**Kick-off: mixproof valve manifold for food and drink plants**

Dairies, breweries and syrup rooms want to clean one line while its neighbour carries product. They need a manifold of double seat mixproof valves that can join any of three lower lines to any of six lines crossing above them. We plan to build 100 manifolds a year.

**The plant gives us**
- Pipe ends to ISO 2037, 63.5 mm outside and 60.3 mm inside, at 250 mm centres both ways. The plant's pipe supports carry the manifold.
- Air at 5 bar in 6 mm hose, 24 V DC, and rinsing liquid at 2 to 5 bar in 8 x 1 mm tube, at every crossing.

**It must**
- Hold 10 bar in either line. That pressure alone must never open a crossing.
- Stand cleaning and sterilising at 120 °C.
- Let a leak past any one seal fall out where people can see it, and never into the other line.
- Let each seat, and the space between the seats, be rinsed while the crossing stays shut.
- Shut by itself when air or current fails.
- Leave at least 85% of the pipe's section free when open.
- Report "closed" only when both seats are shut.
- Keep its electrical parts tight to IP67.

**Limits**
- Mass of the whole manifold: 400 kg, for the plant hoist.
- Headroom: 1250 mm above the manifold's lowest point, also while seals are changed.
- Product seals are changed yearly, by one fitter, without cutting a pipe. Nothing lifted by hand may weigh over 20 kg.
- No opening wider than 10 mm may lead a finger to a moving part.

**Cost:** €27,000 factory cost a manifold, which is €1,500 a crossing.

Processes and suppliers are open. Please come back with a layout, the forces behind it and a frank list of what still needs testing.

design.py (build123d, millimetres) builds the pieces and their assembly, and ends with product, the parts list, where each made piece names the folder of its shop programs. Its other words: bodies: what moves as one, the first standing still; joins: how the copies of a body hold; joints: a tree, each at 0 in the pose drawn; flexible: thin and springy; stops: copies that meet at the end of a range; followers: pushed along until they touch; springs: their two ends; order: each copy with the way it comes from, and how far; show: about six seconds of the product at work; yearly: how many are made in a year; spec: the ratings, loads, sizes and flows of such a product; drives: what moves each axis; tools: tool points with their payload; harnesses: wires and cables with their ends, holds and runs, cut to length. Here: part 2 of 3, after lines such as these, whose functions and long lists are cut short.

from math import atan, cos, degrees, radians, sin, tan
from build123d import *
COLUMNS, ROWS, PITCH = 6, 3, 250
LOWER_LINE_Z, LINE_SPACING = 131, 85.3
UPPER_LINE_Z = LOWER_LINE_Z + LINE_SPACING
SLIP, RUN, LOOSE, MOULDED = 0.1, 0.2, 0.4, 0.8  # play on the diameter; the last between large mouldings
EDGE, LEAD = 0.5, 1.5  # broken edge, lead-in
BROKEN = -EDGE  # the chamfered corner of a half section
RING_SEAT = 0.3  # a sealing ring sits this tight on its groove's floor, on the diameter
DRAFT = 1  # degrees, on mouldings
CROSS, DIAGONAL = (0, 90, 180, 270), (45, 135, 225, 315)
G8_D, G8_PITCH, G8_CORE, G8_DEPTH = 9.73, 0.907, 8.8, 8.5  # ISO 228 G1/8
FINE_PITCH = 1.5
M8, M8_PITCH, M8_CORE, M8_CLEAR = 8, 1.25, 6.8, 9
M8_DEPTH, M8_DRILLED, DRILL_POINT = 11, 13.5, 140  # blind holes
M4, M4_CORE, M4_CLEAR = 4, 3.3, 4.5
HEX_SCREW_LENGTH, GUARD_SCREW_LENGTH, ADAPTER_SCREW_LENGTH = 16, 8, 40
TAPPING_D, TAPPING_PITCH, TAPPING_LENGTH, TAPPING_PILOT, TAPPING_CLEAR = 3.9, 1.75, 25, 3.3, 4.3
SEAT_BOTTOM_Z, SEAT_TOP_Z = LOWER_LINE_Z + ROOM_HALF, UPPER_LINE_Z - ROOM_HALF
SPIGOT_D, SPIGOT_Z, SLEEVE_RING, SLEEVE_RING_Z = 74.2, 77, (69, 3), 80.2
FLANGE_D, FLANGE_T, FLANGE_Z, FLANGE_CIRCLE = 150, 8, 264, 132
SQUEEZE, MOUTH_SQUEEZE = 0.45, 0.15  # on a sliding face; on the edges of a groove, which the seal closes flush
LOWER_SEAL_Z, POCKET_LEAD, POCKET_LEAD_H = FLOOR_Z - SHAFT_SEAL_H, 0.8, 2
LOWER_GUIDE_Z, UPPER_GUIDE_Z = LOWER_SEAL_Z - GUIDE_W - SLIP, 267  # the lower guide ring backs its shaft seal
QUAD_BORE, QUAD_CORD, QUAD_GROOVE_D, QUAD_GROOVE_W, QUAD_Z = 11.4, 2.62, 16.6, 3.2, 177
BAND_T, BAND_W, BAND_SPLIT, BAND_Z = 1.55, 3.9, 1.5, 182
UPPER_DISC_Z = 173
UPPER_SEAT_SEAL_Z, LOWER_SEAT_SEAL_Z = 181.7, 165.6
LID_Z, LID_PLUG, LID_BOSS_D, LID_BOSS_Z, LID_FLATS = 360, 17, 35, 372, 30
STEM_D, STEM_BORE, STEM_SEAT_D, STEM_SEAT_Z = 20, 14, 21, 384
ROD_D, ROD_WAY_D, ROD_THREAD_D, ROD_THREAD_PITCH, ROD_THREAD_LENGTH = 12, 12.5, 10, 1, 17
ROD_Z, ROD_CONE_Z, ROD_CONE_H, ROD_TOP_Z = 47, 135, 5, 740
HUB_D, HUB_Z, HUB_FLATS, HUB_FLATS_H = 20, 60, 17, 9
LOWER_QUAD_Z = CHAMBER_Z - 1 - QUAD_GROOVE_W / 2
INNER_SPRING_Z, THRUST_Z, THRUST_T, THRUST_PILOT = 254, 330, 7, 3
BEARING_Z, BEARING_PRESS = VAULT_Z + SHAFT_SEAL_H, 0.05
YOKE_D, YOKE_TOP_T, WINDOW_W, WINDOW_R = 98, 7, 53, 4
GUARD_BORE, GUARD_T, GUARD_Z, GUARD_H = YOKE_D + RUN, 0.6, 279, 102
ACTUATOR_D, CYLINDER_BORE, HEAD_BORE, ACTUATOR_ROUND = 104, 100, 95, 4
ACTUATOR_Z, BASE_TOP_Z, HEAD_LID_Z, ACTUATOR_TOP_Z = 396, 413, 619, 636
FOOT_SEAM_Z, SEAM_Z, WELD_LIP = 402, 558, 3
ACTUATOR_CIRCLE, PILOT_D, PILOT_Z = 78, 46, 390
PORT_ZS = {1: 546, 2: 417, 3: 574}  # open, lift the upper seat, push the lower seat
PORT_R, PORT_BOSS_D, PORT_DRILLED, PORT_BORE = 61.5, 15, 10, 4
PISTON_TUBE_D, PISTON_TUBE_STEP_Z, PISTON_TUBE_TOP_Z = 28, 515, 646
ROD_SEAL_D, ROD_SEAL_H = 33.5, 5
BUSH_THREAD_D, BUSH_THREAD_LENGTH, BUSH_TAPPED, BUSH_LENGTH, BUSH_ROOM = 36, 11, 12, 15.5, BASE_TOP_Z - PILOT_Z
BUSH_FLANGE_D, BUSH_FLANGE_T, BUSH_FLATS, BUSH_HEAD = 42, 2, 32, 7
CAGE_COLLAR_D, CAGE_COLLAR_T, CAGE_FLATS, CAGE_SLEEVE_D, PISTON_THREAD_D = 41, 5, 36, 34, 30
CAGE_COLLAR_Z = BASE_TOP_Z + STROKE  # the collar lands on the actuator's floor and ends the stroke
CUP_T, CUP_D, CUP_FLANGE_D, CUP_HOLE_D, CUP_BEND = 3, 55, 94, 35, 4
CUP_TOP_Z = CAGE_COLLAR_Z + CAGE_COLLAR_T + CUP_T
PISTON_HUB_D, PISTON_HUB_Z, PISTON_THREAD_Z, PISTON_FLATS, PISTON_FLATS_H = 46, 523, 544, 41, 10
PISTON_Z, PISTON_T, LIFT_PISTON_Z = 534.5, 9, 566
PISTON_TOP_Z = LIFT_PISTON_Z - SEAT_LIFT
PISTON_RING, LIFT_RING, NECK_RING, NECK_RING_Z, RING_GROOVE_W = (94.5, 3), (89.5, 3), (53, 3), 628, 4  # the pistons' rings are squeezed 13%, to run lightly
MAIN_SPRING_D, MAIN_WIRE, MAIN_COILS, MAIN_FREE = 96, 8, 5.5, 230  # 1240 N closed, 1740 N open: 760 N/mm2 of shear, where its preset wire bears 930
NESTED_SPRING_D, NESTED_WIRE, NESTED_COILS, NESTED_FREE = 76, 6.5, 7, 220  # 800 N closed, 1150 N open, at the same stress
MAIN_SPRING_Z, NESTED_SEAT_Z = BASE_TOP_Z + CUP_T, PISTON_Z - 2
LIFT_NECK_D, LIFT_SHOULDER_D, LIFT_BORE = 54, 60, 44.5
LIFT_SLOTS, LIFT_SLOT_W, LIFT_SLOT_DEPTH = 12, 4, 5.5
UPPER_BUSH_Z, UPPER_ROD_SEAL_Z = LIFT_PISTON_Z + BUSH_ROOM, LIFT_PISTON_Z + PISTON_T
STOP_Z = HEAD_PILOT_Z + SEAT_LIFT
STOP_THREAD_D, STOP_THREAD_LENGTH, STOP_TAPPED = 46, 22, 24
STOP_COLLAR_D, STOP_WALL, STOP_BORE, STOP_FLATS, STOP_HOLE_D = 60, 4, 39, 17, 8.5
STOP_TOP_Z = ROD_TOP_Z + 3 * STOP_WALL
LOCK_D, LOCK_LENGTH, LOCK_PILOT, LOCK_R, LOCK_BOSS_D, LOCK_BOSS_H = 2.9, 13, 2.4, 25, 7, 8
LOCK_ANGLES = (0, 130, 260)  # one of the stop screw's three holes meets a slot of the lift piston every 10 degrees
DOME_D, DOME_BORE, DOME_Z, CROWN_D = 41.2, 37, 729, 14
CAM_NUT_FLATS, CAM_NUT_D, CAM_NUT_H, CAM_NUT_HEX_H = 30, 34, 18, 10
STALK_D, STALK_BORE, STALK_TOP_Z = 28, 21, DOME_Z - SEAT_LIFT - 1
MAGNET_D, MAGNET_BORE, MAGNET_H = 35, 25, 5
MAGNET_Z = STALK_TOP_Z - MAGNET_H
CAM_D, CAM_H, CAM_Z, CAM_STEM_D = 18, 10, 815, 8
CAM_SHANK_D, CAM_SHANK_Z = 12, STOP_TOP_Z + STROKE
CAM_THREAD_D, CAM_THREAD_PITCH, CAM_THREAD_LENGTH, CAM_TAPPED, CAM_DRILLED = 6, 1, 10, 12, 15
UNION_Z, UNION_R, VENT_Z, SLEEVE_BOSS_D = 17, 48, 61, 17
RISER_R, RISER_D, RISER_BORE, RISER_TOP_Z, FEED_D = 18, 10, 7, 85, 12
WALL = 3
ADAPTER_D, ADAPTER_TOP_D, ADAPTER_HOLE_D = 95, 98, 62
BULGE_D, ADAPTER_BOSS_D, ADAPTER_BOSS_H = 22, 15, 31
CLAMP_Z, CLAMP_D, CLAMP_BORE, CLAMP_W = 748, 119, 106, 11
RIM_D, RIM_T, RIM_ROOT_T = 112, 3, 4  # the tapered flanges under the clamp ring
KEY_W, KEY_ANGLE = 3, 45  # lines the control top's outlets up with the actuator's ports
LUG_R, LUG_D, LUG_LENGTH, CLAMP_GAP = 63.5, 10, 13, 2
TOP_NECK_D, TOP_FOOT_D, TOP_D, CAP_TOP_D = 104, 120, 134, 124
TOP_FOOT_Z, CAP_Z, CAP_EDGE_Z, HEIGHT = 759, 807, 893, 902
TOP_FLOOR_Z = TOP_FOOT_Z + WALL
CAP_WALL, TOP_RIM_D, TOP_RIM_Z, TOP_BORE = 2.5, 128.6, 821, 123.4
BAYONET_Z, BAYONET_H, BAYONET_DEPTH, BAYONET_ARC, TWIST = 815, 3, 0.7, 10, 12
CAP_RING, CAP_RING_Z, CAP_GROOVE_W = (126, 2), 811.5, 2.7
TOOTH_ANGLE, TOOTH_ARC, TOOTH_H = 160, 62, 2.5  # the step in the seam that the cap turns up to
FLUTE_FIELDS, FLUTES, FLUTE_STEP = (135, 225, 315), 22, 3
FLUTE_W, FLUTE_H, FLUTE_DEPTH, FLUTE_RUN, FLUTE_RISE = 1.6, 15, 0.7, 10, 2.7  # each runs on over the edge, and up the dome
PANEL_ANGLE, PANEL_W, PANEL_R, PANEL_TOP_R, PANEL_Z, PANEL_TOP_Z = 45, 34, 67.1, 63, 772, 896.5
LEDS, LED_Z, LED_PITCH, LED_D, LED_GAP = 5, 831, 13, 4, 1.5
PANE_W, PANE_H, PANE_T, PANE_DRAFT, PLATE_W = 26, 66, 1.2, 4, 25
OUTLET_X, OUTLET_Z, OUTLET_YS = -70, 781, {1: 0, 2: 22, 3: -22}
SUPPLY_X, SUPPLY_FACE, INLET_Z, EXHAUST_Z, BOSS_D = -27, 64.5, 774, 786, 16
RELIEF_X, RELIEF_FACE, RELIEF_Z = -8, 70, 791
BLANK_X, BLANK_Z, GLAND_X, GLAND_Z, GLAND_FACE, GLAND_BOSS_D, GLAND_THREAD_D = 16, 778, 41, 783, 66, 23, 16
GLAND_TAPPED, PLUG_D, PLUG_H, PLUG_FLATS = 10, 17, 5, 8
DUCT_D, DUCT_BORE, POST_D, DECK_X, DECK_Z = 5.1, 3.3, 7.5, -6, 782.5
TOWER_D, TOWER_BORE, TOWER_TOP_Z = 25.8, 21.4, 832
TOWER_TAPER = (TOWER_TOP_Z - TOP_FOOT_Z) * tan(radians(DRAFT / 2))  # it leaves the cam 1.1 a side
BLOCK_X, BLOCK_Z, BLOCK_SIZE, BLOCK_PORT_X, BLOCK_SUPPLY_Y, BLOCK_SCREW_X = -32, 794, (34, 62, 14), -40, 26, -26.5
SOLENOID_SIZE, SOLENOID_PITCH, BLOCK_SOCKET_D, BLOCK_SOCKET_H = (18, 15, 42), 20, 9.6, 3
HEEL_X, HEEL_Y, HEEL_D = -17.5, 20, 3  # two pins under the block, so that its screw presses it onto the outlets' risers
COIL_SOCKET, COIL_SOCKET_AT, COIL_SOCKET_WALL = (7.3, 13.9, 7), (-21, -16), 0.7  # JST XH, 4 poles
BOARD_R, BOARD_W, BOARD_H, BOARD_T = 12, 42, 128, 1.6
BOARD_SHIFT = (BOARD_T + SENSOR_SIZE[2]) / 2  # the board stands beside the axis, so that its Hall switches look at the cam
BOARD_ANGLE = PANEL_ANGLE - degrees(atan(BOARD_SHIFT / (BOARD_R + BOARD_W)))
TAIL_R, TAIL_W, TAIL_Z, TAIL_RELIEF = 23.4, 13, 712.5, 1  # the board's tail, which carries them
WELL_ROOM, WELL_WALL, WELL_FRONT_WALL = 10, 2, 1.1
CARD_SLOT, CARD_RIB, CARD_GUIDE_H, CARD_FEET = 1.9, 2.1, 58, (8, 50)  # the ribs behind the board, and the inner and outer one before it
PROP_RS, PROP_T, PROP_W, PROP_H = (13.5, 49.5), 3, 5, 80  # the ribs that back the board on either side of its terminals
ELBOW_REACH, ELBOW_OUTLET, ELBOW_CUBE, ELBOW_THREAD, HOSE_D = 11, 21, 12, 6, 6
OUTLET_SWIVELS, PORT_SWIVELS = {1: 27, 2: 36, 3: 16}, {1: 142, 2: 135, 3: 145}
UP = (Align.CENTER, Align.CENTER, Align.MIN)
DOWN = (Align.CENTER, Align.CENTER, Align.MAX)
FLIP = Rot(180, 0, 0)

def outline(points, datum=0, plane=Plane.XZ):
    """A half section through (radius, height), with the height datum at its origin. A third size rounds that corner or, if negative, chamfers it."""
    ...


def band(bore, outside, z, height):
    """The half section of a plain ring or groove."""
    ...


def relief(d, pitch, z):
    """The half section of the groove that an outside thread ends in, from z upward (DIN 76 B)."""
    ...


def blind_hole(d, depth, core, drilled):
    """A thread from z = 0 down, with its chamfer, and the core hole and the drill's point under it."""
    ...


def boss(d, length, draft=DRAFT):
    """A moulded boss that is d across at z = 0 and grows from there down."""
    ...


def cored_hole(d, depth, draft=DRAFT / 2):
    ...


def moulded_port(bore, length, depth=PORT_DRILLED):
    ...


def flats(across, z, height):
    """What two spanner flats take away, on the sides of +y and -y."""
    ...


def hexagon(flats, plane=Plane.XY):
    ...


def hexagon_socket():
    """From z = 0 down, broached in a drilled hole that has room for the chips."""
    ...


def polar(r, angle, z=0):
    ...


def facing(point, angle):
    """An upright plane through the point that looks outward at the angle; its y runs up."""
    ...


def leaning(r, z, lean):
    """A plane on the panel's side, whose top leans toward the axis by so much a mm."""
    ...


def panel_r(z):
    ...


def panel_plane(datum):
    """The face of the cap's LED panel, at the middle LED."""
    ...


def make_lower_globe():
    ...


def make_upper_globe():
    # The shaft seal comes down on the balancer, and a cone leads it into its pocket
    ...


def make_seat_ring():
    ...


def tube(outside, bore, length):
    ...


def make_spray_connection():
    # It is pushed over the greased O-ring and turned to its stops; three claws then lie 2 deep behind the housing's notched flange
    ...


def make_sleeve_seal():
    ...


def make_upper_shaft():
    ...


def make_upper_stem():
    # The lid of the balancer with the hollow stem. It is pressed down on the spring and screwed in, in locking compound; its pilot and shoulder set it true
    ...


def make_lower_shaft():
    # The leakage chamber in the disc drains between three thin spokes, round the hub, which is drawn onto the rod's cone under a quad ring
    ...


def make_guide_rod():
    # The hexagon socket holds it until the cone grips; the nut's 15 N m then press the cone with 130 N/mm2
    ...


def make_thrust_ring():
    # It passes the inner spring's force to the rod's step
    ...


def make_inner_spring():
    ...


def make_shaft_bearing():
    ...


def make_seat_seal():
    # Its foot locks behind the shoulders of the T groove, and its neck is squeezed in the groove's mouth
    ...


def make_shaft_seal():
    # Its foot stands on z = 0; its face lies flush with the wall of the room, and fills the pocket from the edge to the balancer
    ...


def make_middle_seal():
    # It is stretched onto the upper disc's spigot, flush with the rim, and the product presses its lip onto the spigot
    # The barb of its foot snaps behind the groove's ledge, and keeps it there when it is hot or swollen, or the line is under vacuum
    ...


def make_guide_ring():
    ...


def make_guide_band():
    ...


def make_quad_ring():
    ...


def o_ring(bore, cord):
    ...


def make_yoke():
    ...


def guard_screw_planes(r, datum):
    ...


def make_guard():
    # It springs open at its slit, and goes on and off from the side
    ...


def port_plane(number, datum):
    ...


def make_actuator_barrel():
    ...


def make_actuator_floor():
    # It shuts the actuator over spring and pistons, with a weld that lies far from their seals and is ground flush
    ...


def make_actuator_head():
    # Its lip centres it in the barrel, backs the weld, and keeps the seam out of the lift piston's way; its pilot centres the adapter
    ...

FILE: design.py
def make_actuator_bush():
    # It guides the piston tube and backs the rod seal, which sits in the metal, so that the bush needs no O-ring
    bore, nose, thread, flange = (PISTON_TUBE_D + RUN) / 2, (ROD_SEAL_D - RUN) / 2, BUSH_THREAD_D / 2, BUSH_FLANGE_D / 2
    with BuildPart() as part:
        revolve(outline([
            (bore, -BUSH_LENGTH, -RUN), (nose, -BUSH_LENGTH, -RUN), (nose, -BUSH_THREAD_LENGTH), (thread, thread - nose - BUSH_THREAD_LENGTH), (thread, 0),
            (flange, 0), (flange, BUSH_FLANGE_T, BROKEN), (thread, BUSH_FLANGE_T), (thread, BUSH_HEAD, -1), (bore, BUSH_HEAD, BROKEN)]))
        revolve(relief(BUSH_THREAD_D, FINE_PITCH, -2 * FINE_PITCH), mode=Mode.SUBTRACT)
        with BuildSketch(Plane.XY.offset(BUSH_FLANGE_T)):
            Circle(flange)
            add(hexagon(BUSH_FLATS), mode=Mode.SUBTRACT)
        extrude(amount=BUSH_HEAD, mode=Mode.SUBTRACT)
    return part.part


def make_rod_seal():
    inner, outer, spread = PISTON_TUBE_D / 2, ROD_SEAL_D / 2, SQUEEZE / 2
    with BuildPart() as part:  # its heel stands on z = 0, and its lips open toward the air
        revolve(outline([
            (inner + SLIP, 0), (outer, 0), (outer + spread, ROD_SEAL_H - EDGE), (outer - EDGE, ROD_SEAL_H), ((inner + outer) / 2, ROD_SEAL_H / 2),
            (inner + EDGE, ROD_SEAL_H), (inner - spread, ROD_SEAL_H - EDGE)]))
    return part.part


def make_piston_tube():
    # Its foot centres on the stem's seat; the stem is clear of the bore where the two holes meet
    datum, outer, seat, bore, top = LID_BOSS_Z, PISTON_TUBE_D / 2, STEM_SEAT_D / 2, (STEM_D + RUN) / 2, PISTON_TUBE_TOP_Z
    collar, collar_top, sleeve, thread, thread_top = CAGE_COLLAR_D / 2, CAGE_COLLAR_Z + CAGE_COLLAR_T, CAGE_SLEEVE_D / 2, PISTON_THREAD_D / 2, PISTON_Z + PISTON_T
    with BuildPart() as part:
        revolve(outline([
            (seat, datum, -0.8), (outer - EDGE, datum), (outer, datum + LEAD), (outer, CAGE_COLLAR_Z), (collar, CAGE_COLLAR_Z, BROKEN),
            (collar, collar_top, BROKEN), (sleeve, collar_top), (sleeve, PISTON_HUB_Z, -RUN), (thread, PISTON_HUB_Z),
            (thread, thread_top - 1), (outer, thread_top), (outer, top - LEAD), (outer - EDGE, top), (bore, top, -0.8),
            (bore, PISTON_TUBE_STEP_Z + (seat - bore) / tan(radians(DRILL_POINT / 2))), (seat, PISTON_TUBE_STEP_Z)], datum))
        revolve(relief(PISTON_THREAD_D, FINE_PITCH, PISTON_HUB_Z - datum), mode=Mode.SUBTRACT)
        add(flats(CAGE_FLATS, CAGE_COLLAR_Z - datum, CAGE_COLLAR_T), mode=Mode.SUBTRACT)
    return part.part


def piston_groove(ring):
    return band(ring[0] + RING_SEAT, CYLINDER_BORE, (PISTON_T - RING_GROOVE_W) / 2, RING_GROOVE_W)


def make_main_piston():
    # The upper end of its hub centres it on the tube; locking compound seals the thread; a step centres each spring
    datum, rim, hub, crown = PISTON_Z, (CYLINDER_BORE - LOOSE) / 2, PISTON_HUB_D / 2, PISTON_Z + PISTON_T
    thread, core, bore = PISTON_THREAD_D / 2, (PISTON_THREAD_D - FINE_PITCH) / 2, (PISTON_TUBE_D + SLIP) / 2
    pilot, nest = MAIN_SPRING_D / 2 - MAIN_WIRE - EDGE, NESTED_SPRING_D / 2 - NESTED_WIRE - EDGE
    with BuildPart() as part:
        revolve(outline([
            (thread, PISTON_HUB_Z, -RUN), (hub, PISTON_HUB_Z, BROKEN), (hub, NESTED_SEAT_Z - 3), (nest, NESTED_SEAT_Z - 3, -1), (nest, NESTED_SEAT_Z),
            (pilot, NESTED_SEAT_Z, BROKEN), (pilot, datum), (rim, datum, BROKEN), (rim, crown, BROKEN), (hub, crown), (hub, PISTON_TOP_Z, BROKEN), (bore, PISTON_TOP_Z, BROKEN),
            (bore, PISTON_THREAD_Z + 5), (core, PISTON_THREAD_Z + 4), (core, PISTON_THREAD_Z), (thread, PISTON_THREAD_Z)], datum))
        revolve(piston_groove(PISTON_RING), mode=Mode.SUBTRACT)
        add(flats(PISTON_FLATS, PISTON_TOP_Z - PISTON_FLATS_H - datum, PISTON_FLATS_H), mode=Mode.SUBTRACT)
    return part.part


def make_spring_cup():
    # It hangs on the piston tube's collar and cages the two springs, which sets the closed position; air passes round the tube
    outer, inner, height = CUP_D / 2, CUP_D / 2 - CUP_T, CUP_TOP_Z - BASE_TOP_Z
    with BuildPart() as part:
        revolve(outline([
            (CUP_FLANGE_D / 2, 0), (CUP_FLANGE_D / 2, CUP_T), (outer, CUP_T, CUP_BEND), (outer, height, CUP_BEND + CUP_T), (CUP_HOLE_D / 2, height),
            (CUP_HOLE_D / 2, height - CUP_T), (inner, height - CUP_T, CUP_BEND), (inner, 0, CUP_BEND + CUP_T)]))
    return part.part


def make_main_spring():
    return tube(MAIN_SPRING_D, MAIN_SPRING_D - 2 * MAIN_WIRE, PISTON_Z - MAIN_SPRING_Z)


def make_nested_spring():
    # It stands inside the main spring, and is wound the other way
    return tube(NESTED_SPRING_D, NESTED_SPRING_D - 2 * NESTED_WIRE, NESTED_SEAT_Z - MAIN_SPRING_Z)


def make_lift_piston():
    # Of bearing polymer, it is also the piston tube's upper bush, and takes its rod seal before the actuator is shut
    # The slots in its neck take a hook spanner against the stop screw (10 N m), and then the lock screw; its play allows for 40 K of warmth
    datum, rim, crown, shoulder, neck = LIFT_PISTON_Z, (HEAD_BORE - LOOSE - RUN) / 2, LIFT_PISTON_Z + PISTON_T, LIFT_SHOULDER_D / 2, (LIFT_NECK_D - RUN - SLIP) / 2
    thread, thread_end, bore = STOP_THREAD_D / 2, STOP_Z - STOP_TAPPED, (PISTON_TUBE_D + RUN) / 2
    with BuildPart() as part:
        revolve(outline([
            (bore, datum, BROKEN), (rim, datum, BROKEN), (rim, crown, -LEAD), (shoulder, crown, 2), (shoulder, HEAD_LID_Z, BROKEN),
            (neck, HEAD_LID_Z), (neck, STOP_Z - LEAD), (neck - EDGE, STOP_Z), (thread, STOP_Z, BROKEN), (thread, thread_end),
            (LIFT_BORE / 2, thread_end), (LIFT_BORE / 2, UPPER_BUSH_Z), (bore, UPPER_BUSH_Z, BROKEN)], datum))
        revolve(band(0, ROD_SEAL_D, UPPER_ROD_SEAL_Z - ROD_SEAL_H - EDGE - datum, ROD_SEAL_H + EDGE), mode=Mode.SUBTRACT)
        revolve(piston_groove(LIFT_RING), mode=Mode.SUBTRACT)
        with Locations((0, 0, STOP_Z - datum)), PolarLocations(LOCK_R, LIFT_SLOTS):
            Box(LIFT_NECK_D - STOP_THREAD_D, LIFT_SLOT_W, LIFT_SLOT_DEPTH, align=DOWN, mode=Mode.SUBTRACT)
    return part.part


def make_piston_seal():
    return o_ring(*PISTON_RING)


def make_lift_seal():
    return o_ring(*LIFT_RING)


def make_neck_seal():
    return o_ring(*NECK_RING)


def make_stop_screw():
    # Its crown holds the guide rod down; its collar lands on the head and ends the lower seat's lift; its wall is thin round the upper shaft's magnet
    # The lock screw forms its thread in one of three bosses, and its end stands in a slot of the lift piston
    datum, thread, bore, top = STOP_Z, STOP_THREAD_D / 2, STOP_BORE / 2, ROD_TOP_Z + LEAD
    with BuildPart() as part:
        revolve(outline([
            (bore, datum - STOP_THREAD_LENGTH), (thread, datum - STOP_THREAD_LENGTH, -1), (thread, datum), (STOP_COLLAR_D / 2, datum),
            (STOP_COLLAR_D / 2 - SLIP, datum + STOP_WALL, 1), (thread - 1, datum + STOP_WALL, LEAD), (DOME_D / 2, DOME_Z + WALL, STOP_WALL),
            (CROWN_D / 2 + STOP_WALL + EDGE, top), (0, top), (0, ROD_TOP_Z), (CROWN_D / 2, ROD_TOP_Z), (DOME_BORE / 2, DOME_Z, LEAD)], datum))
        extrude(hexagon(STOP_FLATS, Plane.XY.offset(top - datum)), STOP_TOP_Z - top, taper=DRAFT)
        fillet(part.edges(Select.LAST).filter_by(GeomType.LINE).group_by(Axis.Z)[0], 1)
        Hole(STOP_HOLE_D / 2)
        with Locations([polar(LOCK_R, a, LOCK_BOSS_H) for a in LOCK_ANGLES]):
            add(boss(LOCK_BOSS_D, LOCK_BOSS_H - 1))
            add(cored_hole(LOCK_PILOT + SLIP, LOCK_BOSS_H), mode=Mode.SUBTRACT)
    return part.part


def make_cam_nut():
    # The safety nut, set in locking compound, and the stalk that carries the upper shaft's magnet are one non-magnetic piece
    datum, thread, nut, stalk, bore, spigot = PISTON_TUBE_TOP_Z, STEM_D / 2, CAM_NUT_D / 2, STALK_D / 2, STALK_BORE / 2, (MAGNET_BORE - RUN) / 2
    shoulder, top = MAGNET_Z - datum, STALK_TOP_Z - datum
    with BuildPart() as part:
        revolve(outline([
            (thread, 0, BROKEN), (nut, 0, BROKEN), (nut, CAM_NUT_HEX_H), (stalk, CAM_NUT_HEX_H + 1), (stalk, shoulder, -RUN),
            (spigot, shoulder), (spigot, top, BROKEN), (bore, top), (bore, CAM_NUT_H), (thread, CAM_NUT_H)]))
        with BuildSketch():
            Circle(CAM_NUT_D)
            add(hexagon(CAM_NUT_FLATS), mode=Mode.SUBTRACT)
        extrude(amount=CAM_NUT_H, mode=Mode.SUBTRACT)
    return part.part


def make_ring_magnet():
    with BuildPart() as part:
        add(tube(MAGNET_D, MAGNET_BORE, MAGNET_H))
        chamfer(part.edges().filter_by(GeomType.CIRCLE), EDGE)
    return part.part


def make_rod_cam():
    # The target of the Hall switches; its thread is set in locking compound
    datum, tip, top = ROD_TOP_Z, ROD_TOP_Z - CAM_THREAD_LENGTH, CAM_Z + CAM_H
    thread, stem, shank = CAM_THREAD_D / 2, CAM_STEM_D / 2, CAM_SHANK_D / 2
    with BuildPart() as part:
        revolve(outline([
            (0, tip), (thread, tip, -0.7), (thread, datum), (stem, datum), (stem, CAM_SHANK_Z), (shank, CAM_SHANK_Z + shank - stem),
            (shank, CAM_Z, 1), (CAM_D / 2, CAM_Z, BROKEN), (CAM_D / 2, top, -1), (0, top)], datum))
        revolve(relief(CAM_THREAD_D, CAM_THREAD_PITCH, -2 * CAM_THREAD_PITCH), mode=Mode.SUBTRACT)
        with Locations((0, 0, top - datum)):
            add(hexagon_socket(), mode=Mode.SUBTRACT)
    return part.part


# Control top


def make_adapter():
    datum, foot, top, pilot = ACTUATOR_TOP_Z, ADAPTER_D / 2, ADAPTER_TOP_D / 2, (TOP_NECK_D - MOULDED) / 2 - WALL
    height = CLAMP_Z - datum
    mouth = foot - WALL + height * tan(radians(DRAFT))
    screws = [polar(ACTUATOR_CIRCLE / 2, a) for a in CROSS]
    with BuildPart() as part:
        revolve(outline([
            (0, datum), (foot, datum), (top, CLAMP_Z - RIM_ROOT_T, 1), (TOP_NECK_D / 2, CLAMP_Z - RIM_ROOT_T), (RIM_D / 2, CLAMP_Z - RIM_T),
            (RIM_D / 2, CLAMP_Z), (pilot, CLAMP_Z), (pilot, CLAMP_Z + 2), (0, CLAMP_Z + 2)], datum))
        with Locations(screws):  # the wall swells round the screw heads
            Cone(BULGE_D / 2 - 1, BULGE_D / 2 + 1, height - 1, align=UP)
        revolve(outline([(0, datum + WALL), (foot - WALL, datum + WALL, LEAD), (mouth, CLAMP_Z + 2), (0, CLAMP_Z + 2)], datum), mode=Mode.SUBTRACT)
        with Locations(screws):
            Cone(ADAPTER_BOSS_D / 2 + LOOSE, ADAPTER_BOSS_D / 2, ADAPTER_BOSS_H, align=UP)
            with Locations((0, 0, ADAPTER_BOSS_H)):
                Cone(ADAPTER_BOSS_D / 2, ADAPTER_BOSS_D / 2 + LEAD, height, align=UP, mode=Mode.SUBTRACT)
                add(cored_hole(M8_CLEAR + RUN, ADAPTER_BOSS_H), mode=Mode.SUBTRACT)
        Hole(ADAPTER_HOLE_D / 2)
        with Locations(facing(polar(pilot, KEY_ANGLE, height), KEY_ANGLE)):
            Box(KEY_W + RUN, WALL, 3 * WALL, align=(Align.CENTER, Align.MIN, Align.CENTER), mode=Mode.SUBTRACT)
    return part.part


def clamp_half(hole_d):
    """Half of the ring that draws the two tapered flanges together, on the side of +y."""
    slope = (RIM_ROOT_T - RIM_T) / (RIM_D - TOP_NECK_D)
    side, mouth, root = CLAMP_W / 2, RIM_T + slope * (RIM_D - CLAMP_BORE), RIM_T - slope
    lugs = [facing((x, LUG_LENGTH, 0), 90) for x in (-LUG_R, LUG_R)]
    with BuildPart() as part:
        revolve(outline([(CLAMP_BORE / 2, -side), (CLAMP_D / 2, EDGE - side, 4.5), (CLAMP_D / 2, side - EDGE, 4.5), (CLAMP_BORE / 2, side)]), revolution_arc=180)
        with BuildSketch(Plane.XZ), Locations((3 - LUG_R, 0), (LUG_R - 3, 0)):
            SlotOverall(LUG_D + 6, LUG_D)
        extrude(amount=LUG_LENGTH, dir=(0, 1, 0), taper=DRAFT)
        revolve(outline([(0, -mouth), (CLAMP_BORE / 2, -mouth), (RIM_D / 2 + EDGE, -root), (RIM_D / 2 + EDGE, root), (CLAMP_BORE / 2, mouth), (0, mouth)]), mode=Mode.SUBTRACT)
        Hole(CLAMP_BORE / 2)
        split(bisect_by=facing((0, CLAMP_GAP / 2, 0), 90))
        with Locations(lugs):
            add(cored_hole(hole_d + SLIP, LUG_LENGTH), mode=Mode.SUBTRACT)
        with Locations([facing((x, 0, 0), 270) for x in (-RIM_D / 2, RIM_D / 2)]):  # the lugs' roots are cored out
            add(cored_hole(LUG_D / 2, LUG_LENGTH - 2, DRAFT), mode=Mode.SUBTRACT)
    return part.part


def make_front_clamp():
    return clamp_half(TAPPING_CLEAR)


def make_rear_clamp():
    return clamp_half(TAPPING_PILOT)


def air_ducts(datum):
    """For the three outlets, the inlet and the exhaust: the port's seat, and the point under the solenoid block that it leads to."""
    outlets = [(facing((OUTLET_X, y, OUTLET_Z - datum), 180), Vector(BLOCK_PORT_X, y, OUTLET_Z - datum)) for y in OUTLET_YS.values()]
    return outlets + [
        (facing((SUPPLY_X, side * SUPPLY_FACE, z - datum), side * 90), Vector(SUPPLY_X, side * BLOCK_SUPPLY_Y, z - datum))
        for side, z in ((1, INLET_Z), (-1, EXHAUST_Z))]


def port_depth(seat):
    """The two outer outlets have longer bosses, which are cored deeper."""
    return PORT_DRILLED + (2.5 if seat.origin.X == OUTLET_X and seat.origin.Y else 0)


def sector(bore, outside, z, height, start, arc):
    """A length of a plain ring, from the angle start onward."""
    with BuildPart() as part:
        revolve(band(bore, outside, z, height).rotate(Axis.Z, start), revolution_arc=arc)
    return part.part


def arch(seat, d, length, height):
    """What lies round a duct behind its seat: a rib with a round back, which stands on the height or hangs from it."""
    rise, slope = height - seat.origin.Z, tan(radians(DRAFT / 2))
    way, foot = (1 if rise > 0 else -1), d / 2 + abs(rise) * slope
    with BuildPart() as part:
        with BuildSketch(seat):
            with BuildLine():
                ThreePointArc((-d / 2, 0), (0, -way * d / 2), (d / 2, 0))
                Polyline((d / 2, 0), (foot, rise), (-foot, rise), (-d / 2, 0))
            make_face()
        extrude(amount=length + 1, dir=-seat.z_dir)
        split(bisect_by=Plane(seat.offset(-length).origin, z_dir=seat.z_dir + Vector(0, 0, 2 * way * slope)))
    return part.part


def card_guide(r, width, offset, thickness, height):
    """A rib that guides the board, from the radius r outward; its middle lies by the offset behind the board's."""
    with BuildPart() as part:
        with BuildSketch(Plane.XY.rotated((0, 0, BOARD_ANGLE)).offset(TOP_FLOOR_Z - CLAMP_Z)), Locations((r + width / 2, BOARD_SHIFT + offset)):
            Rectangle(width, thickness)
        extrude(amount=height, taper=DRAFT / 2)
    return part.part


def well(front=0, wall=0):
    """The room for the board's tail, which hangs from the base's floor beside the stop screw; with its walls, the outside"""
    foot, depth = TAIL_Z - EDGE - wall, WELL_ROOM + BOARD_T + EDGE
    with BuildPart() as part:
        with BuildSketch(Plane.XY.rotated((0, 0, BOARD_ANGLE)).offset(foot - CLAMP_Z)), Locations((TAIL_R - RUN - front, BOARD_SHIFT + CARD_SLOT / 2 - RUN + wall)):
            Rectangle(TAIL_W + LOOSE + front + wall, depth + 2 * wall, align=(Align.MIN, Align.MAX))
        extrude(amount=TOP_FLOOR_Z - foot, taper=-DRAFT / 2)
    return part.part


def top_room():
    """The sealed room in the base, round the deck, the sensor tower, the ducts with their risers, and the card guides"""
    datum, ducts = CLAMP_Z, air_ducts(CLAMP_Z)
    floor, block, edge, cheek = TOP_FLOOR_Z - datum, BLOCK_Z - datum, BOARD_R + BOARD_W, (CARD_SLOT + CARD_RIB) / 2
    flat = outline([(BOARD_R - SLIP, TOP_FLOOR_Z), (TOWER_D, TOP_FLOOR_Z), (TOWER_D, TOWER_TOP_Z), (BOARD_R - SLIP - TOWER_TAPER, TOWER_TOP_Z)], datum)
    with BuildPart() as part:
        revolve(outline([
            (TOWER_D / 2, TOP_FLOOR_Z), (TOP_FOOT_D / 2 - WALL + EDGE, TOP_FLOOR_Z, 1), (TOP_BORE / 2 - LOOSE, BLOCK_Z - 9), (TOP_BORE / 2, TOP_RIM_Z),
            (TOP_BORE / 2, HEIGHT), (0, HEIGHT), (0, TOWER_TOP_Z), (TOWER_D / 2 - TOWER_TAPER, TOWER_TOP_Z, WALL)], datum))
        extrude(flat.rotate(Axis.Z, BOARD_ANGLE), TOWER_D / 2, both=True)  # the tower's wall is thin before the Hall switches
        with BuildSketch(Plane.XY.offset(floor)):
            Circle(TOP_NECK_D / 2 - 1)
            split(bisect_by=Plane.YZ.offset(DECK_X), keep=Keep.BOTTOM)
        extrude(amount=DECK_Z - TOP_FLOOR_Z, taper=DRAFT, mode=Mode.SUBTRACT)
        for seat, end in ducts:
            add(arch(seat, DUCT_D, (seat.origin - end).length, floor), mode=Mode.SUBTRACT)
            add(arch(seat, BOSS_D - WALL, port_depth(seat) + LEAD, floor), mode=Mode.SUBTRACT)
            with Locations((end.X, end.Y, block)):
                add(boss(POST_D, BLOCK_Z - DECK_Z), mode=Mode.SUBTRACT)
        with Locations((BLOCK_SCREW_X, 0, block)):
            add(boss(POST_D, BLOCK_Z - DECK_Z), mode=Mode.SUBTRACT)
        with Locations((HEEL_X, -HEEL_Y, block), (HEEL_X, HEEL_Y, block)):
            add(boss(HEEL_D, BLOCK_Z - DECK_Z), mode=Mode.SUBTRACT)
        for r, width, foot in ((BOARD_R - 2 * WALL, 3 * WALL, CARD_FEET[0]), (edge - WALL, 5 * WALL, CARD_FEET[1])):
            add(card_guide(r, width, cheek, CARD_RIB, CARD_GUIDE_H), mode=Mode.SUBTRACT)
            add(card_guide(r, width, -cheek, CARD_RIB, foot), mode=Mode.SUBTRACT)
        add(card_guide(edge + RUN, 4 * WALL, 0, WALL + 1, CARD_GUIDE_H), mode=Mode.SUBTRACT)
        add([card_guide(r, PROP_T, (CARD_SLOT + PROP_W) / 2, PROP_W, PROP_H) for r in PROP_RS], mode=Mode.SUBTRACT)
        add(well())
    return part.part


def top_hollow():
    """The room under the base's floor, deck and tower, in which the cam travels"""
    datum, hollow, tower = CLAMP_Z, TOP_NECK_D / 2 - WALL, TOWER_BORE / 2
    with BuildPart() as part:
        revolve(outline([
            (0, datum), (hollow, datum), (hollow - RUN, TOP_FOOT_Z), (tower, TOP_FOOT_Z),
            (tower - TOWER_TAPER, TOWER_TOP_Z - CAP_WALL, 1), (0, TOWER_TOP_Z - CAP_WALL)], datum))
        with BuildSketch(Plane.XY.offset(TOP_FOOT_Z - datum)):
            Circle(hollow - EDGE)
            split(bisect_by=Plane.YZ.offset(DECK_X - WALL), keep=Keep.BOTTOM)
        extrude(amount=DECK_Z - WALL - TOP_FOOT_Z, taper=DRAFT)
        for seat, end in (duct for duct in air_ducts(datum) if duct[1].Z < DECK_Z - datum):
            add(arch(seat, DUCT_D, (seat.origin - end).length + DUCT_D / 2, DECK_Z - datum), mode=Mode.SUBTRACT)
        with BuildSketch(Plane.XY.rotated((0, 0, KEY_ANGLE))), Locations((hollow, 0)):
            Rectangle(WALL + 1, KEY_W)
        extrude(amount=TOP_FOOT_Z - datum, taper=-DRAFT, mode=Mode.SUBTRACT)
        add(well(WELL_FRONT_WALL, WELL_WALL), mode=Mode.SUBTRACT)
    return part.part


def cable_entry(x, z, datum):
    return facing((x, -GLAND_FACE, z - datum), 270)


def relief_seat(datum):
    return facing((RELIEF_X, RELIEF_FACE, RELIEF_Z - datum), 90)


def side_holes(datum):
    """The air ports with their ducts, the relief port and the gland's hole: each seat, and the hole behind it."""
    gland, vent = cable_entry(GLAND_X, GLAND_Z, datum), relief_seat(datum)
    core = GLAND_THREAD_D - FINE_PITCH
    return [(seat, seat * moulded_port(DUCT_BORE, (seat.origin - end).length + DUCT_BORE / 2, port_depth(seat))) for seat, end in air_ducts(datum)] + [
        (vent, vent * moulded_port(G8_CORE - 2, BOSS_D)),
        (gland, gland * (blind_hole(GLAND_THREAD_D, GLAND_TAPPED, core, GLAND_TAPPED + WALL) + cored_hole(core, GLAND_FACE / 2 + WALL)))]

def make_top_base():
    datum, neck, rim, groove = CLAMP_Z, TOP_NECK_D / 2, TOP_RIM_D / 2, (CAP_RING[0] + RING_SEAT) / 2
    low, high = CAP_RING_Z - CAP_GROOVE_W / 2, CAP_RING_Z + CAP_GROOVE_W / 2
    blank = cable_entry(BLANK_X, BLANK_Z, datum)
    with BuildPart() as part:
        # Clamp flange, neck, bowl, and the rim with its O-ring groove
        revolve(outline([
            (0, datum), (RIM_D / 2, datum), (RIM_D / 2, datum + RIM_T), (neck, datum + RIM_ROOT_T), (neck, TOP_FOOT_Z - EDGE, 1), (TOP_FOOT_D / 2, TOP_FOOT_Z, 2),
            (TOP_D / 2, CAP_Z - SLIP), (rim, CAP_Z), (rim, low - SLIP), (groove, low), (groove, high), (rim, high + SLIP),
            (rim, TOP_RIM_Z, BROKEN), (TOWER_D, TOP_RIM_Z), (TOWER_D, TOWER_TOP_Z), (0, TOWER_TOP_Z)], datum))
        add(sector(TOP_BORE, TOP_D - LOOSE, CAP_Z - RUN - datum, TOOTH_H + RUN, TOOTH_ANGLE, TOOTH_ARC))
        for a in CROSS:  # bayonet slots
            slot, start = (TOP_RIM_D - 2 * BAYONET_DEPTH - LOOSE, TOP_D, BAYONET_Z - RUN - datum), a - BAYONET_ARC / 2 - EDGE
            add(sector(*slot, BAYONET_H + LOOSE, start, BAYONET_ARC + TWIST), mode=Mode.SUBTRACT)
            add(sector(*slot, TOP_RIM_Z - CAP_Z, start + TWIST, BAYONET_ARC + 2 * EDGE), mode=Mode.SUBTRACT)

        # The panel, with the field for the type plate, leans in with the bowl to keep its wall thin
        lean, middle = (TOP_D - TOP_FOOT_D) / 2 / (CAP_Z - TOP_FOOT_Z), (PANEL_Z + CAP_Z) / 2
        panel = outline([(0, PANEL_Z - 2), (PANEL_R - lean * (CAP_Z - PANEL_Z), PANEL_Z, 2), (PANEL_R, CAP_Z - RUN), (0, CAP_Z - RUN)], datum)
        extrude(panel.rotate(Axis.Z, PANEL_ANGLE), PANEL_W / 2, both=True)
        with BuildSketch(leaning(PANEL_R - lean * (CAP_Z - middle), middle - datum, -lean).offset(-EDGE)):
            RectangleRounded(PLATE_W, PLATE_W, 2)
        extrude(amount=1, taper=-50, mode=Mode.SUBTRACT)

        # Bosses
        with Locations(relief_seat(datum), *[seat for seat, _ in air_ducts(datum)]):
            add(boss(BOSS_D, neck / 2))
        with Locations(cable_entry(GLAND_X, GLAND_Z, datum), blank):
            add(boss(GLAND_BOSS_D, GLAND_FACE / 2 + WALL))

        # The second cable entry is moulded shut in the shape of its plug
        with Locations(blank):
            add(cored_hole(PLUG_D + 2.5, PLUG_H) - boss(PLUG_D, PLUG_H), mode=Mode.SUBTRACT)
        extrude(hexagon(PLUG_FLATS, blank), -PLUG_H, taper=DRAFT, mode=Mode.SUBTRACT)

        # Inside
        add(well(WELL_FRONT_WALL, WELL_WALL))
        add([top_room(), top_hollow(), *[hole for _, hole in side_holes(datum)]], mode=Mode.SUBTRACT)
        for _, end in air_ducts(datum):
            with Locations((end.X, end.Y, BLOCK_Z - datum)):
                add(cored_hole(DUCT_BORE - 0.6, BLOCK_Z - datum - end.Z), mode=Mode.SUBTRACT)
        with Locations((BLOCK_SCREW_X, 0, BLOCK_Z - datum)):
            add(cored_hole(TAPPING_PILOT + SLIP, TAPPING_LENGTH - BLOCK_SIZE[2] + 1), mode=Mode.SUBTRACT)
    return part.part


def domed(foot_r, edge_r, edge_z, top_z, corner):
    """The half section of a cone with a domed top."""
    crown = (edge_r / 10, top_z)
    with BuildSketch(Plane.XZ) as sketch:
        with BuildLine():
            Polyline(crown, (0, top_z), (0, 0), (foot_r, 0), (edge_r, edge_z))
            TangentArc(crown, (edge_r, edge_z), tangent=(1, 0))
        make_face()
        fillet(sketch.vertices().sort_by_distance((edge_r, edge_z, 0))[0], corner)
    return sketch.sketch


def window(play):
    """A pane, from z = 0 down, with a light pipe that reaches to each LED on the board's edge; with play, its seat."""
    with BuildPart() as part:
        with BuildSketch():
            RectangleRounded(PANE_W + play, PANE_H + play, 2)
        extrude(amount=-PANE_T, taper=PANE_DRAFT)
        for k in range(LEDS):
            with Locations((0, (k - (LEDS - 1) / 2) * LED_PITCH)):
                add(cored_hole(LED_D + play, panel_r(LED_Z + k * LED_PITCH) - BOARD_R - BOARD_W - LED_GAP, PANE_DRAFT))
    return part.part


def bayonet_lugs(height):
    return [sector(TOP_RIM_D - 2 * BAYONET_DEPTH, TOP_RIM_D + 2, BAYONET_Z - CAP_Z, height, a - BAYONET_ARC / 2, BAYONET_ARC) for a in CROSS]


def tooth_notch():
    return sector(TOP_BORE, TOP_D + 1, 0, TOOTH_H + RUN, TOOTH_ANGLE - TWIST - EDGE, TOOTH_ARC + TWIST + EDGE)


def flute():
    rim, lean, foot = CAP_TOP_D / 2, (TOP_D - CAP_TOP_D) / 2 / (CAP_EDGE_Z - CAP_Z), CAP_EDGE_Z - FLUTE_H
    with BuildPart() as part:
        with BuildSketch(Plane.XY.offset(foot - CAP_Z)):
            Rectangle(2 * TOP_D, FLUTE_W)
        extrude(amount=HEIGHT - foot, taper=-DRAFT)
        extrude(outline([
            (rim + lean * FLUTE_H - FLUTE_DEPTH, foot), (TOP_D / 2, foot), (TOP_D / 2, HEIGHT), (rim - FLUTE_RUN - 1, HEIGHT),
            (rim - FLUTE_RUN, CAP_EDGE_Z + FLUTE_RISE), (rim - FLUTE_DEPTH, CAP_EDGE_Z - FLUTE_DEPTH)], CAP_Z), FLUTE_W, both=True, mode=Mode.INTERSECT)
    return part.part


def make_cap():
    datum, edge, top, mouth = CAP_Z, CAP_EDGE_Z - CAP_Z, HEIGHT - CAP_Z, (TOP_RIM_D + MOULDED) / 2
    groove, board_top, keeper = flute(), TOP_FLOOR_Z + BOARD_H + EDGE, BOARD_R + BOARD_W / 2
    panel = outline([(PANEL_W, datum), (PANEL_R, datum), (PANEL_TOP_R, PANEL_TOP_Z, 3), (PANEL_W, PANEL_TOP_Z - 1)], datum)
    with BuildPart() as part:
        extrude(panel.rotate(Axis.Z, PANEL_ANGLE), PANEL_W, both=True)
        with BuildSketch():
            Rectangle(2 * TOP_D, PANEL_W, rotation=PANEL_ANGLE)
        extrude(amount=top, taper=DRAFT, mode=Mode.INTERSECT)
        revolve(domed(TOP_D / 2, CAP_TOP_D / 2, edge, top, 2))
        with Locations([Rot(0, 0, a + (k - (FLUTES - 1) / 2) * FLUTE_STEP) for a in FLUTE_FIELDS for k in range(FLUTES)]):
            add(groove, mode=Mode.SUBTRACT)
        revolve(domed(TOP_D / 2 - CAP_WALL, CAP_TOP_D / 2 - CAP_WALL, edge - CAP_WALL, top - CAP_WALL, 1), mode=Mode.SUBTRACT)
        revolve(outline([
            (0, datum), (mouth + 0.6, datum), (mouth + 0.12, datum + LEAD), (mouth, TOP_RIM_Z + EDGE), (0, TOP_RIM_Z + EDGE)], datum), mode=Mode.SUBTRACT)
        add(tooth_notch(), mode=Mode.SUBTRACT)
        add(bayonet_lugs(BAYONET_H))
        revolve(outline([  # a ring rib keeps the board down
            (keeper - 0.6, board_top), (keeper + 0.6, board_top), (keeper + 0.8, HEIGHT - 4), (keeper - 0.8, HEIGHT - 4)], datum))
        with Locations(panel_plane(datum)):
            add(window(RUN), mode=Mode.SUBTRACT)
    return part.part


def make_led_window():
    return window(0)


def make_cap_seal():
    # It is greased, so that one hand turns the cap
    return o_ring(*CAP_RING)


def make_board():
    # Two Hall switches stand along the edge at x = 0 and two at the end of the tail; the LEDs stand along the other edge
    with BuildPart() as part:
        with BuildSketch():
            Rectangle(BOARD_W, BOARD_H, align=Align.MIN)
            with Locations((TAIL_R - BOARD_R, 0)):
                Rectangle(TAIL_W, TOP_FLOOR_Z - TAIL_Z, align=(Align.MIN, Align.MAX))
            with Locations((TAIL_R - BOARD_R - TAIL_RELIEF, 0), (TAIL_R + TAIL_W - BOARD_R + TAIL_RELIEF, 0)):
                Circle(TAIL_RELIEF, mode=Mode.SUBTRACT)
        extrude(amount=BOARD_T)
    return part.part


# Bought parts


def make_solenoid_block():
    screw = make_tapping_screw()
    with BuildPart() as part:
        Box(*BLOCK_SIZE, align=UP)
        with Locations((BLOCK_PORT_X - BLOCK_X, 0, BLOCK_SIZE[2])), GridLocations(0, SOLENOID_PITCH, 1, len(OUTLET_YS)):
            Box(*SOLENOID_SIZE, align=UP)
            with Locations((0, 0, SOLENOID_SIZE[2])):  # manual override
                Box(8, 3, 3, align=UP)
        with Locations([(end.X - BLOCK_X, end.Y, 0) for _, end in air_ducts(0)]):
            Hole(DUCT_BORE / 2 - RUN, BLOCK_SIZE[2] / 2)
            with Locations(FLIP):  # its sockets go over the risers, which locate it
                add(tube(BLOCK_SOCKET_D, POST_D + LOOSE, BLOCK_SOCKET_H))
        with Locations((BLOCK_SCREW_X - BLOCK_X, 0, BLOCK_SIZE[2])):  # its screw is captive
            add(screw)
        with BuildSketch(Plane.XY.offset(BLOCK_SIZE[2])), Locations((COIL_SOCKET_AT[0] - BLOCK_X, COIL_SOCKET_AT[1])):
            Rectangle(*COIL_SOCKET[:2])
            offset(amount=-COIL_SOCKET_WALL, mode=Mode.SUBTRACT)
        extrude(amount=COIL_SOCKET[2])
    return part.part


def make_air_elbow():
    outlet = Plane((ELBOW_OUTLET, 0, ELBOW_REACH), z_dir=(1, 0, 0))
    with BuildPart() as part:  # z = 0 is its seat, the push-in outlet looks along x
        Cylinder(G8_D / 2, ELBOW_THREAD, align=DOWN)
        extrude(hexagon(13), 3.5)
        Cylinder(G8_D / 2, ELBOW_REACH, align=UP)
        with BuildSketch(Plane.XY.offset(ELBOW_REACH)):
            RectangleRounded(ELBOW_CUBE, ELBOW_CUBE, 4)
        extrude(amount=ELBOW_CUBE / 2, both=True)
        chamfer(part.edges().group_by(Axis.Z)[-1], LEAD)
        with Locations(outlet):
            Cylinder(HOSE_D / 2 + 2, ELBOW_OUTLET, align=DOWN)
            Cylinder(HOSE_D / 2 + 2.8, 2, align=DOWN)  # release collar
            CounterBoreHole(PORT_BORE / 2, HOSE_D / 2, 15, ELBOW_OUTLET)
        Hole(PORT_BORE / 2 + EDGE, ELBOW_REACH + 3)
    return part.part


def make_spray_union():
    with BuildPart() as part:
        Cylinder(G8_D / 2, 8, align=DOWN)
        Cylinder(6, 8, align=UP)
        extrude(hexagon(14, Plane.XY.offset(8)), 16)
        with Locations((0, 0, 24)):
            CounterBoreHole(RISER_BORE / 2 - EDGE, 4, 12)
    return part.part


def make_silencer():
    with BuildPart() as part:
        Cylinder(G8_D / 2, ELBOW_THREAD, align=DOWN)
        extrude(hexagon(14), 3)
        revolve(outline([(0, 3), (6.5, 3), (6.5, 5, 1.5), (0, 5)]))
        Cylinder(PORT_BORE / 2 + 1, ELBOW_THREAD, align=DOWN, mode=Mode.SUBTRACT)
    return part.part


def make_relief_valve():
    # It lets air that leaks from a solenoid out of the sealed top
    with BuildPart() as part:
        Cylinder(G8_D / 2, ELBOW_THREAD, align=DOWN)
        extrude(hexagon(13), 4)
        Cylinder(5.5, 6, align=UP)
        Cylinder(PORT_BORE / 2 + EDGE, ELBOW_THREAD, align=DOWN, mode=Mode.SUBTRACT)
    return part.part


def make_cable_gland():
    with BuildPart() as part:
        Cylinder(GLAND_THREAD_D / 2, 8, align=DOWN)
        extrude(hexagon(19), 3.5)
        Cylinder(7.6, 5.5, align=UP)
        extrude(hexagon(19, Plane.XY.offset(5.5)), 11)
        revolve(outline([(0, 16.5), (9.4, 16.5), (9.4, 25, 4), (0, 25)]))
        Hole(4)
    return part.part


def shank(d, length):
    return outline([(0, -length), (d / 2 - EDGE, -length), (d / 2, EDGE - length), (d / 2, 0), (0, 0)])


def make_hex_screw():
    with BuildPart() as part:
        extrude(hexagon(13), 5.3)
        revolve(outline([(0, 0), (8, 0), (8, 4.1), (6.4, 5.3), (0, 5.3)]), mode=Mode.INTERSECT)
        revolve(shank(M8, HEX_SCREW_LENGTH))
    return part.part


def make_guard_screw():
    with BuildPart() as part:
        extrude(hexagon(7), 2.8)
        revolve(shank(M4, GUARD_SCREW_LENGTH))
    return part.part


def make_adapter_screw():
    with BuildPart() as part:
        Cylinder(6.5, M8, align=UP)
        extrude(hexagon(6, Plane.XY.offset(M8)), -4.4, mode=Mode.SUBTRACT)
        revolve(shank(M8, ADAPTER_SCREW_LENGTH))
    return part.part


def tapping_screw(d, length):
    """A pan head with a cross recess, on a pointed shank."""
    head, crown = 0.95 * d, 0.83 * d
    with BuildPart() as part:
        revolve(outline([(0, -length), (d / 10, -length), (d / 2, 0.8 * d - length), (d / 2, 0), (head, 0), (head, 0.48 * d), (0.63 * d, crown), (0, crown)]))
        with BuildSketch(Plane.XY.offset(crown)):
            Rectangle(d, d / 4)
            Rectangle(d / 4, d)
        extrude(amount=-crown / 2, mode=Mode.SUBTRACT)
    return part.part


def make_tapping_screw():
    return tapping_screw(TAPPING_D, TAPPING_LENGTH)


def make_lock_screw():
    return tapping_screw(LOCK_D, LOCK_LENGTH)


def make_lock_nut():
    with BuildPart() as part:
        extrude(hexagon(16), 8.4)
        with Locations((0, 0, 8.4)):
            Cone(7.5, 6.4, 3, align=UP)
        Hole(ROD_THREAD_D / 2)
    return part.part


# Places

XS = [(i - (COLUMNS - 1) / 2) * PITCH for i in range(COLUMNS)]
YS = [(j - (ROWS - 1) / 2) * PITCH for j in range(ROWS)]
AXES = dict(enumerate([Vector(x, y) for y in YS for x in XS], 1))  # valve 1 is at the front left, valve 6 at the front right


def elbow_plane(seat, swivel):
    return Plane(seat.origin, x_dir=(0, -sin(radians(swivel)), -cos(radians(swivel))), z_dir=seat.z_dir)


def elbow_mouth(elbow):
    return elbow.from_local_coords((ELBOW_OUTLET, 0, ELBOW_REACH))


*OUTLET_SEATS, INLET_SEAT, EXHAUST_SEAT = [seat for seat, _ in air_ducts(0)]
PORT_ELBOWS = [elbow_plane(port_plane(n, 0), PORT_SWIVELS[n]) for n in PORT_ZS]
OUTLET_ELBOWS = [elbow_plane(seat, OUTLET_SWIVELS[n]) for n, seat in zip(OUTLET_YS, OUTLET_SEATS)]
INLET_ELBOW = elbow_plane(INLET_SEAT, 0)
FLANGE_SCREWS = [Pos(polar(FLANGE_CIRCLE / 2, a, FLANGE_Z + FLANGE_T)) for a in DIAGONAL]
YOKE_SCREWS = [Pos(polar(ACTUATOR_CIRCLE / 2, a, ACTUATOR_Z - YOKE_TOP_T)) * Rot(0, 0, a + 90) * FLIP for a in CROSS]
ADAPTER_SCREWS = [Pos(polar(ACTUATOR_CIRCLE / 2, a, ACTUATOR_TOP_Z + ADAPTER_BOSS_H)) for a in CROSS]  # on plastic: 2 N m, in locking compound
CLAMP_SCREWS = [facing((x, -LUG_LENGTH, CLAMP_Z), 270) for x in (-LUG_R, LUG_R)]
BOARD_PLACE = facing(polar(BOARD_R, BOARD_ANGLE, TOP_FLOOR_Z), BOARD_ANGLE - 90).offset(-BOARD_SHIFT - CARD_SLOT / 2) * Rot(-DRAFT / 2, 0, 0)  # it lies on the drafted ribs


def in_valves(piece, *places):
    """Copies of the piece in every valve, at heights on its axis, or on planes or locations about it."""
    spots = [Location(p) if isinstance(p, (Plane, Location)) else Pos(0, 0, p) for p in places]
    return [Pos(axis) * spot * piece for axis in AXES.values() for spot in spots]


if __name__ == "__main__":
    assembly = Compound(children=[
        *in_valves(make_lower_globe(), LOWER_LINE_Z),  # Lower globe
        *in_valves(make_seat_ring(), SEAT_BOTTOM_Z),  # Seat ring
        *in_valves(make_upper_globe(), UPPER_LINE_Z),  # Upper globe
        *in_valves(make_spray_connection(), 0),  # Spray connection
        *in_valves(make_sleeve_seal(), SLEEVE_RING_Z),  # Sleeve seal
        *in_valves(make_spray_union(), facing((0, UNION_R, UNION_Z), 90)),  # Spray union
        *in_valves(make_upper_shaft(), UPPER_DISC_Z),  # Upper shaft
        *in_valves(make_upper_stem(), LID_Z),  # Upper stem
        *in_valves(make_lower_shaft(), HUB_Z),  # Lower shaft
        *in_valves(make_guide_rod(), ROD_Z),  # Guide rod
        *in_valves(make_lock_nut(), Pos(0, 0, HUB_Z) * FLIP),  # Lock nut
        *in_valves(make_inner_spring(), INNER_SPRING_Z),  # Inner spring
        *in_valves(make_thrust_ring(), THRUST_Z),  # Thrust ring
        *in_valves(make_seat_seal(), LOWER_SEAT_SEAL_Z, UPPER_SEAT_SEAL_Z),  # Seat seal
        *in_valves(make_middle_seal(), UPPER_DISC_Z),  # Middle seal
        *in_valves(make_quad_ring(), LOWER_QUAD_Z, QUAD_Z),  # Quad ring
        *in_valves(make_guide_band(), BAND_Z),  # Guide band
        *in_valves(make_shaft_seal(), LOWER_SEAL_Z, Pos(0, 0, BEARING_Z) * FLIP),  # Shaft seal
        *in_valves(make_guide_ring(), LOWER_GUIDE_Z, UPPER_GUIDE_Z),  # Guide ring
        *in_valves(make_shaft_bearing(), BEARING_Z),  # Shaft bearing
        *in_valves(make_yoke(), FLANGE_Z),  # Yoke
        *in_valves(make_hex_screw(), *FLANGE_SCREWS, *YOKE_SCREWS),  # Hex screw
        *in_valves(make_guard(), GUARD_Z),  # Guard
        *in_valves(make_guard_screw(), *guard_screw_planes(GUARD_BORE / 2 + GUARD_T, 0)),  # Guard screw
        *in_valves(make_actuator_floor(), ACTUATOR_Z),  # Actuator floor
        *in_valves(make_actuator_barrel(), FOOT_SEAM_Z),  # Actuator barrel
        *in_valves(make_actuator_head(), SEAM_Z),  # Actuator head
        *in_valves(make_actuator_bush(), Pos(0, 0, PILOT_Z) * FLIP),  # Actuator bush
        *in_valves(make_rod_seal(), PILOT_Z + BUSH_LENGTH, Pos(0, 0, UPPER_ROD_SEAL_Z) * FLIP),  # Rod seal
        *in_valves(make_piston_tube(), LID_BOSS_Z),  # Piston tube
        *in_valves(make_spring_cup(), BASE_TOP_Z),  # Spring cup
        *in_valves(make_main_spring(), MAIN_SPRING_Z),  # Main spring
        *in_valves(make_nested_spring(), MAIN_SPRING_Z),  # Nested spring
        *in_valves(make_main_piston(), PISTON_Z),  # Main piston
        *in_valves(make_lift_piston(), LIFT_PISTON_Z),  # Lift piston
        *in_valves(make_piston_seal(), PISTON_Z + PISTON_T / 2),  # Piston seal
        *in_valves(make_lift_seal(), LIFT_PISTON_Z + PISTON_T / 2),  # Lift seal
        *in_valves(make_neck_seal(), NECK_RING_Z),  # Neck seal
        *in_valves(make_cam_nut(), PISTON_TUBE_TOP_Z),  # Cam nut
        *in_valves(make_ring_magnet(), MAGNET_Z),  # Ring magnet
        *in_valves(make_stop_screw(), STOP_Z),  # Stop screw
        *in_valves(make_lock_screw(), Pos(polar(LOCK_R, LOCK_ANGLES[0], STOP_Z + LOCK_BOSS_H))),  # Lock screw
        *in_valves(make_rod_cam(), ROD_TOP_Z),  # Rod cam
        *in_valves(make_adapter(), ACTUATOR_TOP_Z),  # Adapter
        *in_valves(make_adapter_screw(), *ADAPTER_SCREWS),  # Adapter screw
        *in_valves(make_top_base(), CLAMP_Z),  # Top base
        *in_valves(make_front_clamp(), Pos(0, 0, CLAMP_Z) * Rot(0, 0, 180)),  # Front clamp
        *in_valves(make_rear_clamp(), CLAMP_Z),  # Rear clamp
        *in_valves(make_tapping_screw(), *CLAMP_SCREWS),  # Tapping screw
        *in_valves(make_solenoid_block(), Pos(BLOCK_X, 0, BLOCK_Z)),  # Solenoid block
        *in_valves(make_board(), BOARD_PLACE),  # Board
        *in_valves(make_cap_seal(), CAP_RING_Z),  # Cap seal
        *in_valves(make_cap(), CAP_Z),  # Cap
        *in_valves(make_led_window(), panel_plane(0)),  # LED window
        *in_valves(make_air_elbow(), *PORT_ELBOWS, *OUTLET_ELBOWS, INLET_ELBOW),  # Air elbow
        *in_valves(make_silencer(), EXHAUST_SEAT),  # Silencer
